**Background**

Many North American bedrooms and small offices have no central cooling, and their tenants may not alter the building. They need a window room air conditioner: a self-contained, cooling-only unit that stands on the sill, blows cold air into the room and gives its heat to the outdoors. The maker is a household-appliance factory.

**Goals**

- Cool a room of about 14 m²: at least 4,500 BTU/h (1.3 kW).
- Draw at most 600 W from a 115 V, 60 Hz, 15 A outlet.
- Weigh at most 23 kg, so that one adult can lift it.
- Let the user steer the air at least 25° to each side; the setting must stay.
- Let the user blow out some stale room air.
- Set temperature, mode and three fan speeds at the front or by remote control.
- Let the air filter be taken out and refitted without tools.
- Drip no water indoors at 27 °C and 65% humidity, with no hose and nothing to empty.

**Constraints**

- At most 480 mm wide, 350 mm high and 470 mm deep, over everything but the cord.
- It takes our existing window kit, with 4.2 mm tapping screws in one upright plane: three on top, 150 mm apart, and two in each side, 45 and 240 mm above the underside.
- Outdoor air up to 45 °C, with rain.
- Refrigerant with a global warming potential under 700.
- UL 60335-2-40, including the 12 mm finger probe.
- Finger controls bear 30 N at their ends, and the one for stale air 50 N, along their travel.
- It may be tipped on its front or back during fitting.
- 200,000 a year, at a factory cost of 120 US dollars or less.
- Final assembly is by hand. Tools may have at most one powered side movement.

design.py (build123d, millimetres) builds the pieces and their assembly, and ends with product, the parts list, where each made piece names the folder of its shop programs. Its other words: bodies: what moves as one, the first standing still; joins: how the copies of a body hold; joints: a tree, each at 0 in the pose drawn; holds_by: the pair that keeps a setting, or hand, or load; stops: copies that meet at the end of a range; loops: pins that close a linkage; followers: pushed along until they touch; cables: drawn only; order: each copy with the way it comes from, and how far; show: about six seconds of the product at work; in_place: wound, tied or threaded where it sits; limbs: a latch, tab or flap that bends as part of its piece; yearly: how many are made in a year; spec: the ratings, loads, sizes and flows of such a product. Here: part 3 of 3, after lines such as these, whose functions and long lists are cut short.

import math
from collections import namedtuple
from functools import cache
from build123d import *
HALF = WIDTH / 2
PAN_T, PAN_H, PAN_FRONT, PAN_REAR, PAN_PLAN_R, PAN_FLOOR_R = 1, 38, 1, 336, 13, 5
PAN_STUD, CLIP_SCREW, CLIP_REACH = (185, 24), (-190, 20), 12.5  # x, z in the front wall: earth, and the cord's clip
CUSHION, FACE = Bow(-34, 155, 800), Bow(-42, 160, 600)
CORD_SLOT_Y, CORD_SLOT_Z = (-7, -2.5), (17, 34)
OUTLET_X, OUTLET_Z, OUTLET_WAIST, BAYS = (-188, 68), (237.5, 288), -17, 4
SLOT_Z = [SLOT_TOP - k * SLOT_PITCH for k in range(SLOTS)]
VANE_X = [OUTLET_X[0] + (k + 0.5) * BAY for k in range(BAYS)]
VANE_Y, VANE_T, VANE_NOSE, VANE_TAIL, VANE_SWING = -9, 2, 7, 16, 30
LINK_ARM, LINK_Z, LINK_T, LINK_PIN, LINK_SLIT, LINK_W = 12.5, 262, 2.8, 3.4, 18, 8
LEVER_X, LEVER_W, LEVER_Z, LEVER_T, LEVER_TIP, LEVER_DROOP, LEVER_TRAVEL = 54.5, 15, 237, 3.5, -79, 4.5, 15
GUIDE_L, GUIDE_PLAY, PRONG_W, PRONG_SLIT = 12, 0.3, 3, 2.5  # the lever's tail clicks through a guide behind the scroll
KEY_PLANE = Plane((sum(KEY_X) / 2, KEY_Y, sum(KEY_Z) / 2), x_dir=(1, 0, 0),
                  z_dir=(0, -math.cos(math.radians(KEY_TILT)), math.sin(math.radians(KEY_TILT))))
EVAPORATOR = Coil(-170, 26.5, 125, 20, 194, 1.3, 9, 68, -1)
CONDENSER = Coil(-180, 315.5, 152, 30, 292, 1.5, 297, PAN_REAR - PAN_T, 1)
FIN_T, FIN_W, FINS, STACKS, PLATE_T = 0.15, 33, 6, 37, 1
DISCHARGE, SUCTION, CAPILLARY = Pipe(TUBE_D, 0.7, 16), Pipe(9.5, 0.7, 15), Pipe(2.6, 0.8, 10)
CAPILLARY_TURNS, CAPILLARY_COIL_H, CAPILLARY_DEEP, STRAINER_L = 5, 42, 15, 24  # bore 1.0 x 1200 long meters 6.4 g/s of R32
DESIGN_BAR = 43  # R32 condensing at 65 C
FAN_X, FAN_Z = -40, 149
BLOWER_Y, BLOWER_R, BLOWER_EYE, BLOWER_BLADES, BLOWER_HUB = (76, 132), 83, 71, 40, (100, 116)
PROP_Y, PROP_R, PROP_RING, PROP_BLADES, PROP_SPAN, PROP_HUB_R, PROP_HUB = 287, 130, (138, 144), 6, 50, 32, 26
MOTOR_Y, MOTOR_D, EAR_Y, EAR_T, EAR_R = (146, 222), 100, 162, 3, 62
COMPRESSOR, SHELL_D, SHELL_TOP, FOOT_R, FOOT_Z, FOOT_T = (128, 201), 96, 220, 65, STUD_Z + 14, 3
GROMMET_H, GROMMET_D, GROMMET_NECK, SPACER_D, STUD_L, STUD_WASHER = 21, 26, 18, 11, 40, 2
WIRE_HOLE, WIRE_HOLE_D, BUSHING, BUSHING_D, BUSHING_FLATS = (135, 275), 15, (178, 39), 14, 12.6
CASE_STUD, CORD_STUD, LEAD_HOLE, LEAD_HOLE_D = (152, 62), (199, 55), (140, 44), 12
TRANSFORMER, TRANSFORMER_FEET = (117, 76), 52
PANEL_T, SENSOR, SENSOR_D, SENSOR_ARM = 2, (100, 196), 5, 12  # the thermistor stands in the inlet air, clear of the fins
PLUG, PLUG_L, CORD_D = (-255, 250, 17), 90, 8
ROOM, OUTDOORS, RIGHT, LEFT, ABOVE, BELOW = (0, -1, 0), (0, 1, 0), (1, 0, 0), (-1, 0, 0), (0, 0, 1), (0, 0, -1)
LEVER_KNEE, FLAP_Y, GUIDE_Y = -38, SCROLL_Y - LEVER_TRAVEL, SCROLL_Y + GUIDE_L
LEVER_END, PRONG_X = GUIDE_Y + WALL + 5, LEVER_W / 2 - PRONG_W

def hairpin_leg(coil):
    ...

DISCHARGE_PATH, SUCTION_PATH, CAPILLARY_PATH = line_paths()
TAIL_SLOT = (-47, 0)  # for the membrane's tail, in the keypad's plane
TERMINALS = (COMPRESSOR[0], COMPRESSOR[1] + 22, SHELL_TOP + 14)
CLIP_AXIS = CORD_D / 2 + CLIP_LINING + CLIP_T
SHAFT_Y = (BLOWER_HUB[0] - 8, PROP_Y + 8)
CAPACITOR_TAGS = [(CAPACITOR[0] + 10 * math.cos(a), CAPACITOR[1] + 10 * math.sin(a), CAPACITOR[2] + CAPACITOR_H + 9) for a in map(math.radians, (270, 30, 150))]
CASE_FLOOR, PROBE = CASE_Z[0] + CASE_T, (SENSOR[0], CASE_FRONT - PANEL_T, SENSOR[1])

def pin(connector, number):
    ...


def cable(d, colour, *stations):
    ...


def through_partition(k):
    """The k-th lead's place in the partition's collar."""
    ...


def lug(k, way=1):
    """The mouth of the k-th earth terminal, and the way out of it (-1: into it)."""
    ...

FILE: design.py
def to_motor(k):
    end = (FAN_X + 4 * (k - 6), 192, FAN_Z + MOTOR_D / 2 - 0.5)
    return *through_partition(k), ((60, 160 + 2 * k, 280), LEFT), (end, BELOW)


def to_compressor(k):
    x, y, _ = TERMINALS
    return *through_partition(k), ((x - 16 + 4 * k, 175, 280), OUTDOORS), ((x - 10 + 10 * k, y, SHELL_TOP + 26), BELOW)


COMMON_TAG, COMPRESSOR_TAG, FAN_TAG = CAPACITOR_TAGS

CORD_END = (*BUSHING, CASE_FLOOR + 14)

CORD_SLOT, CORD_GRIP = (-HALF, CORD_SLOT_Y[0] + CORD_D / 2, CORD_SLOT_Z[1] - CORD_D / 2 - 1), (CLIP_SCREW[0], PAN_FRONT - CLIP_AXIS, CLIP_SCREW[1] + CLIP_REACH)

SENSOR_HOLE, EARTH_HOLE = [(LEAD_HOLE[0] + s, LEAD_HOLE[1]) for s in (-1.5, 2)]
CABLES = [
    cable(CORD_D, "grey", ((PLUG[0], PLUG[1] - PLUG_L, PLUG[2]), ROOM), ((-HALF - 16, 60, 5), ROOM), ((-HALF - 9, 6, CORD_SLOT[2]), ROOM), (CORD_SLOT, RIGHT), (CORD_GRIP, RIGHT),
          ((-150, -8, 30), RIGHT), ((150, -10, 32), RIGHT), ((172, -6, 70), ABOVE), ((168, 6, 160), (0, 1, 2)), ((*BUSHING, 205), ABOVE), (CORD_END, ABOVE)),
    cable(2.2, "black", (CORD_END, ABOVE), (pin("mains", 2), ROOM)),  # live
    cable(2.2, "white", (CORD_END, ABOVE), (COMMON_TAG, BELOW)),  # neutral
    cable(2.2, "green", (CORD_END, ABOVE), ((194, 31, 248), RIGHT), lug(0, -1)),  # earth, then through the case's floor to pan, motor and compressor
    cable(2.2, "green", lug(1), ((168, 54, 240), ROOM), ((*EARTH_HOLE, 234), BELOW), ((*EARTH_HOLE, 215), BELOW), ((156, 26, 180), (0.5, -1, -2)), ((172, 8, 100), BELOW), lug(4, -1)),
    cable(2.2, "green", lug(2), ((150, 86, 255), ABOVE), *to_motor(8)),
    cable(2.2, "green", lug(3), ((136, 54, 250), ABOVE), ((134, 70, 271), OUTDOORS), *through_partition(9), ((COMPRESSOR[0] - 14, 180, SHELL_TOP), BELOW)),
    cable(1.8, "white", (COMMON_TAG, ABOVE), (pin("mains", 3), ROOM)),
    cable(2.2, "black", (pin("mains", 1), OUTDOORS), ((160, 40, 270), (-1, 1, 0)), *to_compressor(0)),
    cable(2.2, "white", (COMMON_TAG, ABOVE), *to_compressor(1)),
    cable(2.2, "red", (COMPRESSOR_TAG, ABOVE), *to_compressor(2)),
    *[cable(1.8, colour, (pin("fan", k), OUTDOORS), *to_motor(2 + k)) for k, colour in ((1, "orange"), (2, "yellow"), (3, "red"))],
    cable(1.8, "white", (COMMON_TAG, ABOVE), *to_motor(6)),
    cable(1.8, "blue", (FAN_TAG, ABOVE), *to_motor(7)),
    *[cable(1.6, "red", (pin("primary", k), OUTDOORS), ((TRANSFORMER[0] + 5 * k, TRANSFORMER[1] - 16, CASE_FLOOR + 22), OUTDOORS)) for k in (1, 2)],
    *[cable(1.4, "blue", (pin("secondary", k), OUTDOORS), ((TRANSFORMER[0] - 15 + 4 * k, TRANSFORMER[1] - 16, CASE_FLOOR + 20), OUTDOORS)) for k in (1, 2)],
    *[cable(1, "black", ((PROBE[0] + s, PROBE[1] - 10, PROBE[2] + 3.4), ABOVE), ((SENSOR_HOLE[0] + s, -4, 218), (0, 1, 2)), ((SENSOR_HOLE[0] + s, 8, 224.5), OUTDOORS),
            ((SENSOR_HOLE[0] + s, 34, 223.5), OUTDOORS), ((SENSOR_HOLE[0] + s, SENSOR_HOLE[1], 229), ABOVE), ((110, 42, 262), (-1, 0, 1)), (pin("sensor", k), ROOM))
      for k, s in ((1, -0.55), (2, 0.55))],
    *[cable(1, "grey", (tuple(KEY_PLANE.from_local_coords(start)), OUTDOORS), ((x, -8, 278), OUTDOORS), ((x, 6, 290), ABOVE), ((x, 11, 296.5), OUTDOORS), (pin(name, 5), ROOM))
      for name, start, x in (("keypad", (*TAIL_SLOT, 0), 104), ("display", (0, 10, -PANEL_T - 6), 132))],
]


# ---------------------------------------------------------------- product

def copies(name, first, last=None):
    return [f"{name}-{k}" for k in (range(first, last + 1) if last else range(1, first + 1))]


def made(name, material, finish, **more):
    return name, {"folder": name.lower().replace(" ", "_"), "material": material, "finish": finish, **more}


def bought(name, what, material, finish, grams, **more):
    return name, {"bought": what, "material": material, "finish": finish, "grams": grams, **more}


def thread(d, pitch, z0, z1, male=True):
    return {"male": male, "d": d, "pitch": pitch, "from": [0, 0, z0], "to": [0, 0, z1]}


def put(names, way, travel):
    return {"put": [names] if isinstance(names, str) else names, "from": list(way), "travel": travel}


def coil_parts(name, coil, first_bend):
    hairpins = copies(f"{name} hairpin", coil.tubes // 2)
    bends = copies("Return bend", first_bend, first_bend + len(hairpins) - 2)
    return hairpins, bends, copies(f"{name} fins", STACKS), [f"{name} left plate-1", f"{name} right plate-1"]


def coil_joins(*which):
    hairpins, bends, fins, plates = coil_parts(*which)
    return ([[stack, tube, "crimp"] for stack in fins for tube in (hairpins[0], hairpins[-1])] + [[plate, tube, "crimp"] for plate in plates for tube in hairpins]
            + [[bend, tube, "solder"] for k, bend in enumerate(bends) for tube in hairpins[k:k + 2]])


def coil_groups(which, *last):
    """Fins and plates are stacked, and pushed over the hairpins, which stand in a jig."""
    hairpins, bends, fins, plates = coil_parts(*which)
    name, coil, _ = which
    return [{"group": f"{name} pack", "steps": [{"put": plates[:1]}, *[put(part, RIGHT, 1) for part in [*fins, plates[1]]]]},
            {"group": name, "steps": [{"put": hairpins}, put(f"@{name} pack", RIGHT, hairpin_leg(coil) + 2), put(bends, RIGHT, 10), *last]}]


COLD, HOT = ("Evaporator", EVAPORATOR, 1), ("Condenser", CONDENSER, EVAPORATOR.tubes // 2)
TAPPING_SCREWS = {"Motor": "4.2x13", "Evaporator": "4.2x13", "Case": "4.2x13", "Board": "2.9x9.5"}
PAIRS = list(enumerate(("left", "right"), 1))
VANES = [list(pair) for pair in zip(copies("Long vane", 2) + copies("Short vane", 2), copies("Friction ring", 4))]
WHITE, GREY, PAINT, ZINC = "#f4f4f2 plastic", "#c9cbcc plastic", "#dedede paint", "zinc steel"
MOTOR = "double-shaft capacitor fan motor 115 V 60 W, 960/1010/1060 rpm, thermal fuse, front end M6 left-hand, rear end M6"
P_CLIP = "P-clip 8 mm, band 12 wide, rubber-lined steel, M5"
DISPLAY = "LED display module 5 V, two digits and six lamps, with infrared receiver and ribbon lead"

product = {
    "name": "Window room air conditioner",
    "yearly": 200000,
    # It stands bare on its pan; the loose window kit, whose rail and shutters are screwed to the cabinet's pilot holes, is left out
    "pieces": dict([
        *[made(name, "galvanised steel DX51D", PAINT) for name in ("Base pan", "Cabinet")],
        *[made(name, "HIPS", WHITE) for name in ("Front panel", "Pivot keeper")],
        made("Inlet grille", "ABS", WHITE),
        made("Filter frame", "PP", "#4a4c50 plastic"),
        made("Filter mesh", "fabric", "#4a4c50 fabric"),
        *[made(name, "ABS", "#36363a plastic") for name in ("Long vane", "Short vane")],
        made("Vane link", "acetal (POM)", "#36363a plastic"),
        made("Vent lever", "PC", GREY),
        *[made(name, "PP", "#8e8e94 plastic") for name in ("Partition", "Shroud")],
        made("Evaporator casing", "HIPS", "#8e8e94 plastic"),
        *[made(name, "foam", "#8e8e94 foam") for name in ("Outlet hood", "Drain tray")],
        *[made(name, "ABS", "#d8d4c0 plastic") for name in ("Blower wheel", "Propeller")],
        *[made(name, "galvanised steel DX51D", ZINC) for name in ("Brace", "Control case", "Control lid", "Evaporator left plate", "Evaporator right plate",
                                                                  "Condenser left plate", "Condenser right plate", "Capacitor clip")],
        *[made(name, "aluminium 1050-H14", "aluminium") for name in ("Evaporator fins", "Condenser fins")],
        *[made(name, "copper", "copper", set=True) for name in ("Evaporator hairpin", "Condenser hairpin")],
        *[made(name, "copper", "copper") for name in ("Return bend", "Coil tail", "Capillary", "Capillary sleeve", "Suction tube", "Discharge tube")],
        made("Tube block", "rubber NBR", "black rubber"),
        made("Control panel", "ABS V0", GREY),
        made("Keypad overlay", "PET", WHITE),
        made("Main board", "FR4", "green"),
        bought("Compressor", f"hermetic rotary compressor 115 V 470 W, 5200 BTU/h on 200 g of R32, POE oil, {DESIGN_BAR} bar, with accumulator, overload protector and terminal cover",
               "steel", "black paint", 7500),
        bought("Grommet", "compressor mounting grommet 26 x 21", "rubber EPDM", "black rubber", 8),
        bought("Spacer", "steel spacer sleeve 11 x 9.2 x 22.5", "steel", ZINC, 5),
        bought("Compressor washer", "large or penny washer ISO7093 M8, 24 x 2, zinc steel", "mild steel", ZINC, 6.2),
        bought("Stud", "weld stud M8 x 40, ISO 13918 PT, steel 4.8, copper plated", "mild steel S235", "copper plated steel", 13, threads=[thread(8, 1.25, 2, STUD_L)]),
        *[bought(name, "serrated flange nut M8, class 8, zinc plated, DIN 6923", "steel", ZINC, 8, threads=[thread(8, 1.25, 0, 8, False)]) for name in ("Compressor nut", "Capacitor nut")],
        *[bought(name, f"flange nut M6{hand} with locking patch, class 8, zinc plated, DIN 6923", "steel", ZINC, 3.5, threads=[thread(6, 1, 0, 6, False)])
          for name, hand in (("Blower nut", " left-hand"), ("Propeller nut", ""))],
        bought("Hub spring", "disc spring DIN 2093 C, 16 x 8.2 x 0.4, 154 N, stainless", "stainless spring steel 301", "stainless steel", 0.47, flexible=True),
        bought("Hub shim", "shim ring 8 x 16 x 1, stainless", "stainless steel 304", "stainless steel", 1.2),
        bought("Fan motor", MOTOR, "steel shells with copper", ZINC, 1700),
        bought("Motor shaft", MOTOR, "steel", "steel", 125, threads=[thread(6, 1, SHAFT_Y[0], BLOWER_HUB[0]), thread(6, 1, PROP_Y, SHAFT_Y[1])]),
        bought("Strainer", f"spun copper refrigerant strainer 9 x 30, {DESIGN_BAR} bar", "copper", "copper", 3),
        bought("Suction lagging", "closed-cell foam pipe insulation, slit and self-sealing, bore 9.5, wall 6, 270 long", "foam", "black foam", 5),
        bought("Capacitor", "dual motor run capacitor 35 + 3.5 uF 270 V, 40 x 95, tags, M8 stud", "aluminium", "aluminium", 160, threads=[thread(8, 1.25, -13, 0)]),
        bought("Transformer", "mains transformer EI41, 115 V to 15 V, 7 VA, with thermal fuse", "steel with copper", "blackened steel", 190),
        bought("Thermistor", "snap-in NTC thermistor probe 10 kohm, B 3425", "pa66", "black plastic", 1),
        bought("Membrane switch", "self-adhesive membrane switch, 8 keys with 1.5 N snap domes, 5 V, with flat tail of 9 ways at 1 mm", "PET", WHITE, 3),
        bought("Display", DISPLAY, "PC", "#2c2c2e plastic", 8),
        bought("LED digits", DISPLAY, "epoxy", "#e4f0e4 plastic", 0.1),
        bought("Cord bushing", "strain relief bushing, hole 14 x 12.6, round cord 8", "pa6", "black plastic", 2.1),
        bought("Cord clip", P_CLIP, "zinc steel", ZINC, 4.9),
        bought("Clip lining", P_CLIP, "rubber", "black rubber", 0.9),
        bought("Edge guard", "clip-on edge protector for 0.7 sheet, 16 long", "pvc", GREY, 0.2),
        bought("Lead grommet", "rubber grommet for a 12 mm hole, 12 x 8, 1 mm panel", "rubber", "black rubber", 0.9),
        bought("Cabinet seal", "self-adhesive foam tape 10 x 3", "foam", "#4a4c50 foam", 2),
        bought("Mains plug", "cord set 18/3 AWG, 8 mm, 5-15P plug with leakage-current interrupter, 125 V 10 A", "pvc", GREY, 90),
        bought("Earth terminal", "crimp ring terminal M4, bare, 0.5-1.5 mm2", "copper, tinned", "tin", 0.6),
        bought("Push rivet", "snap-in push rivet 12 mm, flat head 15", "pa66", "#dedede plastic", 0.8),
        bought("Earth washer", "serrated lock washer 4.3, DIN 6798 A", "steel", ZINC, 0.2),
        bought("Earth nut", "serrated flange nut M4, class 8, zinc plated", "steel", ZINC, 1.5, threads=[thread(4, 0.7, 0, 4.6, False)]),
        # their teeth cut through the coat, and so earth the cabinet
        bought("Cabinet screw", "truss head screw M4 x 6, cross recess, serrated under the head", "steel", ZINC, 1.8, threads=[thread(4, 0.7, -6, 0)]),
        *[bought(f"{name} screw", "pan head screw M4 x 6, cross recess, with locking patch", "steel", ZINC, 1.6, threads=[thread(4, 0.7, -6, 0)])
          for name in ("Brace", "Shroud", "Condenser", "Foot", "Transformer", "Panel", "Lid", "Front", "Capacitor")],
        bought("Clip screw", "pan head screw M5 x 6, cross recess, with locking patch", "steel", ZINC, 2.6, threads=[thread(5, 0.8, -6, 0)]),
        *[(name, {"bought": size}) for name, size in (("Friction ring", "ORING 4x2"), ("Earth stud", "STUD M4x12"), ("Foot nut", "CLINCH M4"),
                                                      ("Cabinet nut", "CLINCH M4"), ("Clip nut", "CLINCH M5"))],
        *[(f"{name} screw", {"bought": f"TAPPING {size}"}) for name, size in TAPPING_SCREWS.items()],
    ]),
    "bodies": {
        "frame": ["Base pan-1"],
        "rotor": ["Motor shaft-1", "Blower wheel-1", "Propeller-1", "Blower nut-1", "Propeller nut-1", *copies("Hub shim", 2), *copies("Hub spring", 2)],
        **dict(zip(("left vane", "right vane", "left second vane", "right second vane"), VANES)),
        **{f"{side} link": [f"Vane link-{k}"] for k, side in PAIRS},
        "vent": ["Vent lever-1"],
    },
    "joins": [
        *[[stud, "Base pan-1", "weld"] for stud in copies("Stud", 3)],  # stud welds
        *coil_joins(*COLD), *coil_joins(*HOT),
        *[[a, b, "solder"] for a, b in (("Compressor-1", "Discharge tube-1"), ("Discharge tube-1", f"Condenser hairpin-{CONDENSER.tubes // 2}"), ("Condenser hairpin-1", "Coil tail-2"),
                                        ("Coil tail-2", "Strainer-1"), ("Strainer-1", "Capillary-1"), ("Capillary-1", "Capillary sleeve-1"),
                                        ("Capillary sleeve-1", "Coil tail-1"), ("Coil tail-1", "Evaporator hairpin-1"),
                                        (f"Evaporator hairpin-{EVAPORATOR.tubes // 2}", "Suction tube-1"), ("Suction tube-1", "Compressor-1"))],
        *[[part, "Base pan-1", "press"] for part in [*copies("Foot nut", 2), *copies("Cabinet nut", 2), "Clip nut-1", "Earth stud-3"]],  # clinched
        *[[part, "Control case-1", "press"] for part in copies("Earth stud", 2)],
        ["Outlet hood-1", "Evaporator casing-1", "glue"], ["Cabinet seal-1", "Cabinet-1", "glue"], ["Edge guard-1", "Cabinet-1", "clamp"],
        *[[keeper, "Front panel-1", "glue"] for keeper in copies("Pivot keeper", 2)],
        ["Filter frame-1", "Filter mesh-1", "overmould"],
        ["Inlet grille-1", "Front panel-1", "snap"], ["Filter frame-1", "Front panel-1", "snap"],
        ["Membrane switch-1", "Control panel-1", "glue"], ["Keypad overlay-1", "Membrane switch-1", "glue"], ["Display-1", "Control panel-1", "glue"],
        ["LED digits-1", "Display-1", "glue"],  # potted by the module's maker
        ["Thermistor-1", "Control panel-1", "snap"], *[[part, "Control case-1", "snap"] for part in ("Cord bushing-1", "Lead grommet-1")],
        *[[rivet, "Base pan-1", "snap"] for rivet in copies("Push rivet", 2)],
        *[[f"{kind} vane-{k}", f"Vane link-{k}", "snap"] for kind in ("Long", "Short") for k, _ in PAIRS],
    ],
    "joints": [
        {"name": "fans", "type": "hinge", "on": "frame", "moves": "rotor", "at": [FAN_X, EAR_Y, FAN_Z], "axis": OUTDOORS},
        *[joint for k, side in PAIRS for joint in (
            {"name": f"{side} vanes", "type": "hinge", "on": "frame", "moves": f"{side} vane", "at": [VANE_X[2 * k - 2], VANE_Y, LINK_Z], "axis": ABOVE,
             "range": [-VANE_SWING, VANE_SWING], "holds_by": [f"Friction ring-{k}", "Front panel-1"]},
            {"name": f"{side} link", "type": "hinge", "on": f"{side} vane", "moves": f"{side} link", "at": [VANE_X[2 * k - 2], VANE_Y + LINK_ARM, LINK_Z], "axis": ABOVE},
            {"name": f"{side} second vane", "type": "hinge", "on": f"{side} link", "moves": f"{side} second vane", "at": [VANE_X[2 * k - 1], VANE_Y + LINK_ARM, LINK_Z], "axis": ABOVE})],
        {"name": "vent", "type": "slide", "on": "frame", "moves": "vent", "at": [LEVER_X, 0, LEVER_Z], "axis": OUTDOORS, "range": [0, LEVER_TRAVEL],
         "holds_by": ["Vent lever-1", "Partition-1"]},
    ],
    "limbs": [{"name": "prong", "of": "Vent lever-1", "box": [[PRONG_X - 1, FLAP_Y + 2, -1], [LEVER_W, LEVER_END + 1, LEVER_T + 1]],
               "at": [LEVER_X + PRONG_X + PRONG_W / 2, FLAP_Y + 2, LEVER_Z + LEVER_T / 2], "axis": ABOVE, "range": [0, 4]}],
    "followers": [{"joint": "prong", "between": ["prong", "Partition-1"], "toward": -1}],
    "loops": [{"between": ["frame", f"{side} second vane"], "at": [VANE_X[2 * k - 1], VANE_Y, LINK_Z], "axis": ABOVE} for k, side in PAIRS],
    "stops": [
        *[{"joint": f"{side} vanes", "at": end, "between": [f"Long vane-{k}", "Front panel-1"]} for k, side in PAIRS for end in (-VANE_SWING, VANE_SWING)],
        {"joint": "vent", "at": 0, "between": ["Vent lever-1", "Front panel-1"]},
        {"joint": "vent", "at": LEVER_TRAVEL, "between": ["Vent lever-1", "Partition-1"]},
    ],
    "cables": CABLES,
    "order": [
        *coil_groups(COLD, put("Coil tail-1", RIGHT, 10), put("Capillary sleeve-1", ABOVE, 10)),
        *coil_groups(HOT, put("Coil tail-2", RIGHT, 10), put("Strainer-1", ABOVE, 10)),
        {"group": "motor", "steps": [{"put": ["Fan motor-1", "Motor shaft-1"]}]},
        {"group": "air unit", "steps": [
            {"put": ["Partition-1"]}, put("@motor", OUTDOORS, 90), put(copies("Motor screw", 4), OUTDOORS, 20),
            put("Brace-1", OUTDOORS, 20), put("Brace screw-1", ROOM, 80),
            put("Hub spring-1", ROOM, 30), put("Hub shim-1", ROOM, 30), put("Blower wheel-1", ROOM, 70), put("Blower nut-1", ROOM, 40),
            put("Evaporator casing-1", ROOM, 10), put("@Evaporator", ROOM, 65), put(copies("Evaporator screw", 4), ROOM, 70)]},
        {"group": "compressor", "steps": [{"put": ["Compressor-1"]}, put(copies("Grommet", 3), BELOW, 10)]},
        {"group": "controls", "steps": [
            {"put": ["Control panel-1"]}, put(["Display-1", "LED digits-1"], -KEY_PLANE.z_dir, 45), put("Membrane switch-1", KEY_PLANE.z_dir, 5),
            put("Keypad overlay-1", KEY_PLANE.z_dir, 5), put("Main board-1", OUTDOORS, 10), put(copies("Board screw", 4), OUTDOORS, 15), put("Thermistor-1", ROOM, 10)]},
        *[{"group": f"vane {k}", "steps": [{"put": [vane]}, put(ring, BELOW, 6)]} for k, (vane, ring) in enumerate(VANES)],
        {"group": "front", "steps": [
            {"put": ["Front panel-1"]}, *[put(f"@vane {k}", OUTDOORS, 40) for k in range(BAYS)],
            *[{"put": [f"Pivot keeper-{k}"], "path": [[0, 0, lift], [0, 25, 0]]} for k, lift in ((1, -3), (2, 3))],
            {"put": copies("Vane link", 2), "path": [[0, 0, 5], [0, 15, 0]]}]},
        {"group": "filter", "steps": [{"put": ["Filter mesh-1"]}, put("Filter frame-1", ROOM, 5)]},
        {"group": "cover", "steps": [{"put": ["Cabinet-1"]}, put("Cabinet seal-1", BELOW, 305), put("Edge guard-1", ROOM, 8)]},
        # the pan is coated once its studs and nuts are in, before the earth washer
        {"put": ["Base pan-1"]}, put(copies("Stud", 3), ABOVE, 45), put(copies("Foot nut", 2), BELOW, 10), put("Cabinet nut-1", LEFT, 5), put("Cabinet nut-2", RIGHT, 5),
        put("Clip nut-1", OUTDOORS, 5), put("Earth stud-3", ROOM, 14), *[put(name, OUTDOORS, 14) for name in ("Earth washer-3", "Earth terminal-5", "Earth nut-3")],
        put("Drain tray-1", ABOVE, 35), put("@air unit", ABOVE, 42), put(copies("Foot screw", 2), ABOVE, 20), put("Hub spring-2", OUTDOORS, 30), put("Hub shim-2", OUTDOORS, 30),
        {"put": ["Shroud-1", "Propeller-1"], "path": [[0, 34.5, 0], [0, 0, 38], [0, 60, 0]]}, put("Brace screw-2", OUTDOORS, 50), put("Propeller nut-1", OUTDOORS, 20),
        {"put": ["@Condenser"], "path": [[0, 0, 34], [0, 42, 0]]}, put(copies("Shroud screw", 4), ROOM, 20), put(copies("Condenser screw", 2), OUTDOORS, 12),
        {"put": ["@compressor"], "path": [[0, 0, STUD_L + 1], [6, -4.5, 0], [0, 0, 260]]},
        *[put(copies(name, 3), ABOVE, 290) for name in ("Spacer", "Compressor washer", "Compressor nut")],
        put("Suction tube-1", RIGHT, 150), {"put": ["Capillary-1"], "path": [[0, 0, CAPILLARY_DEEP + 1], [60, 0, 0]]},
        put("Discharge tube-1", RIGHT, 70), put("Tube block-1", RIGHT, 36), {"put": ["Suction lagging-1"], "in_place": "opened"},
        put("Outlet hood-1", ROOM, 75), {"put": ["Vent lever-1"], "path": [[0, -36, 0], [0, 0, 5.5], [0, -130, 0]]},
        {"group": "case", "steps": [
            {"put": ["Control case-1"]}, put("Cord bushing-1", BELOW, 12), put("Transformer-1", ABOVE, 80), put(copies("Transformer screw", 2), ABOVE, 12),
            put("Lead grommet-1", BELOW, 20), put(copies("Earth stud", 2), BELOW, 14),
            *[put(name, ABOVE, 14) for name in (*copies("Earth washer", 2), *copies("Earth terminal", 4), *copies("Earth nut", 2))],
            put("Capacitor clip-1", BELOW, 10), put(copies("Capacitor screw", 2), BELOW, 12), put("Capacitor-1", ABOVE, 180), put("Capacitor nut-1", BELOW, 14)]},
        {"put": ["@case"], "path": [[0, -3.3, 0], [0, 0, 185]]}, put(copies("Case screw", 3), ROOM, 16),
        put("@controls", ROOM, 45), put(copies("Panel screw", 2), ROOM, 15), put("Control lid-1", ABOVE, 15), put(copies("Lid screw", 2), ABOVE, 12),
        put(["Cord clip-1", "Clip lining-1"], ROOM, 10), put("Clip screw-1", ROOM, 12), put("Mains plug-1", LEFT, 30),  # cord and leads go in with the control box
        # the cabinet's sides are spread 2 each by hand, so that their hems pass the pan
        put("@cover", ABOVE, 310), put("Cabinet screw-1", RIGHT, 12), put("Cabinet screw-2", LEFT, 12), put("Push rivet-1", RIGHT, 12), put("Push rivet-2", LEFT, 12),
        put("@front", ROOM, 100), put(copies("Front screw", 2), ROOM, 40), put("@filter", ROOM, 70), put("Inlet grille-1", ROOM, 70),
    ],
    "show": [
        {"light": True, "seconds": 0.5},
        {"move": {"vent": LEVER_TRAVEL}, "seconds": 0.7},
        {"move": {"fans": 1080, "left vanes": VANE_SWING, "right vanes": VANE_SWING}, "seconds": 1.8, "steady": True},
        {"move": {"fans": 2520, "left vanes": -VANE_SWING, "right vanes": -VANE_SWING}, "seconds": 2.4, "steady": True},
        {"move": {"fans": 3240, "left vanes": 0, "right vanes": 0, "vent": 0}, "seconds": 1.2, "steady": True},
    ],
    "spec": {
        "volts": 115, "watts": 530, "grams": 18500,
        "loads": [{"joint": "left vanes", "newtons": 30}, {"joint": "vent", "newtons": 50}, {"in": "Discharge tube-1", "bar": DESIGN_BAR}],
        "flows": [{"of": "refrigerant", "bar": DESIGN_BAR, "in": list(DISCHARGE_PATH[0]), "out": list(SUCTION_PATH[-1]), "bore": CAPILLARY.d - 2 * CAPILLARY.wall},
                  {"of": "air", "in": [40, FACE.apex + 3, SLOT_Z[3]], "out": [VANE_X[1] + 10, -25, 254], "bore": 6}],
    },
}
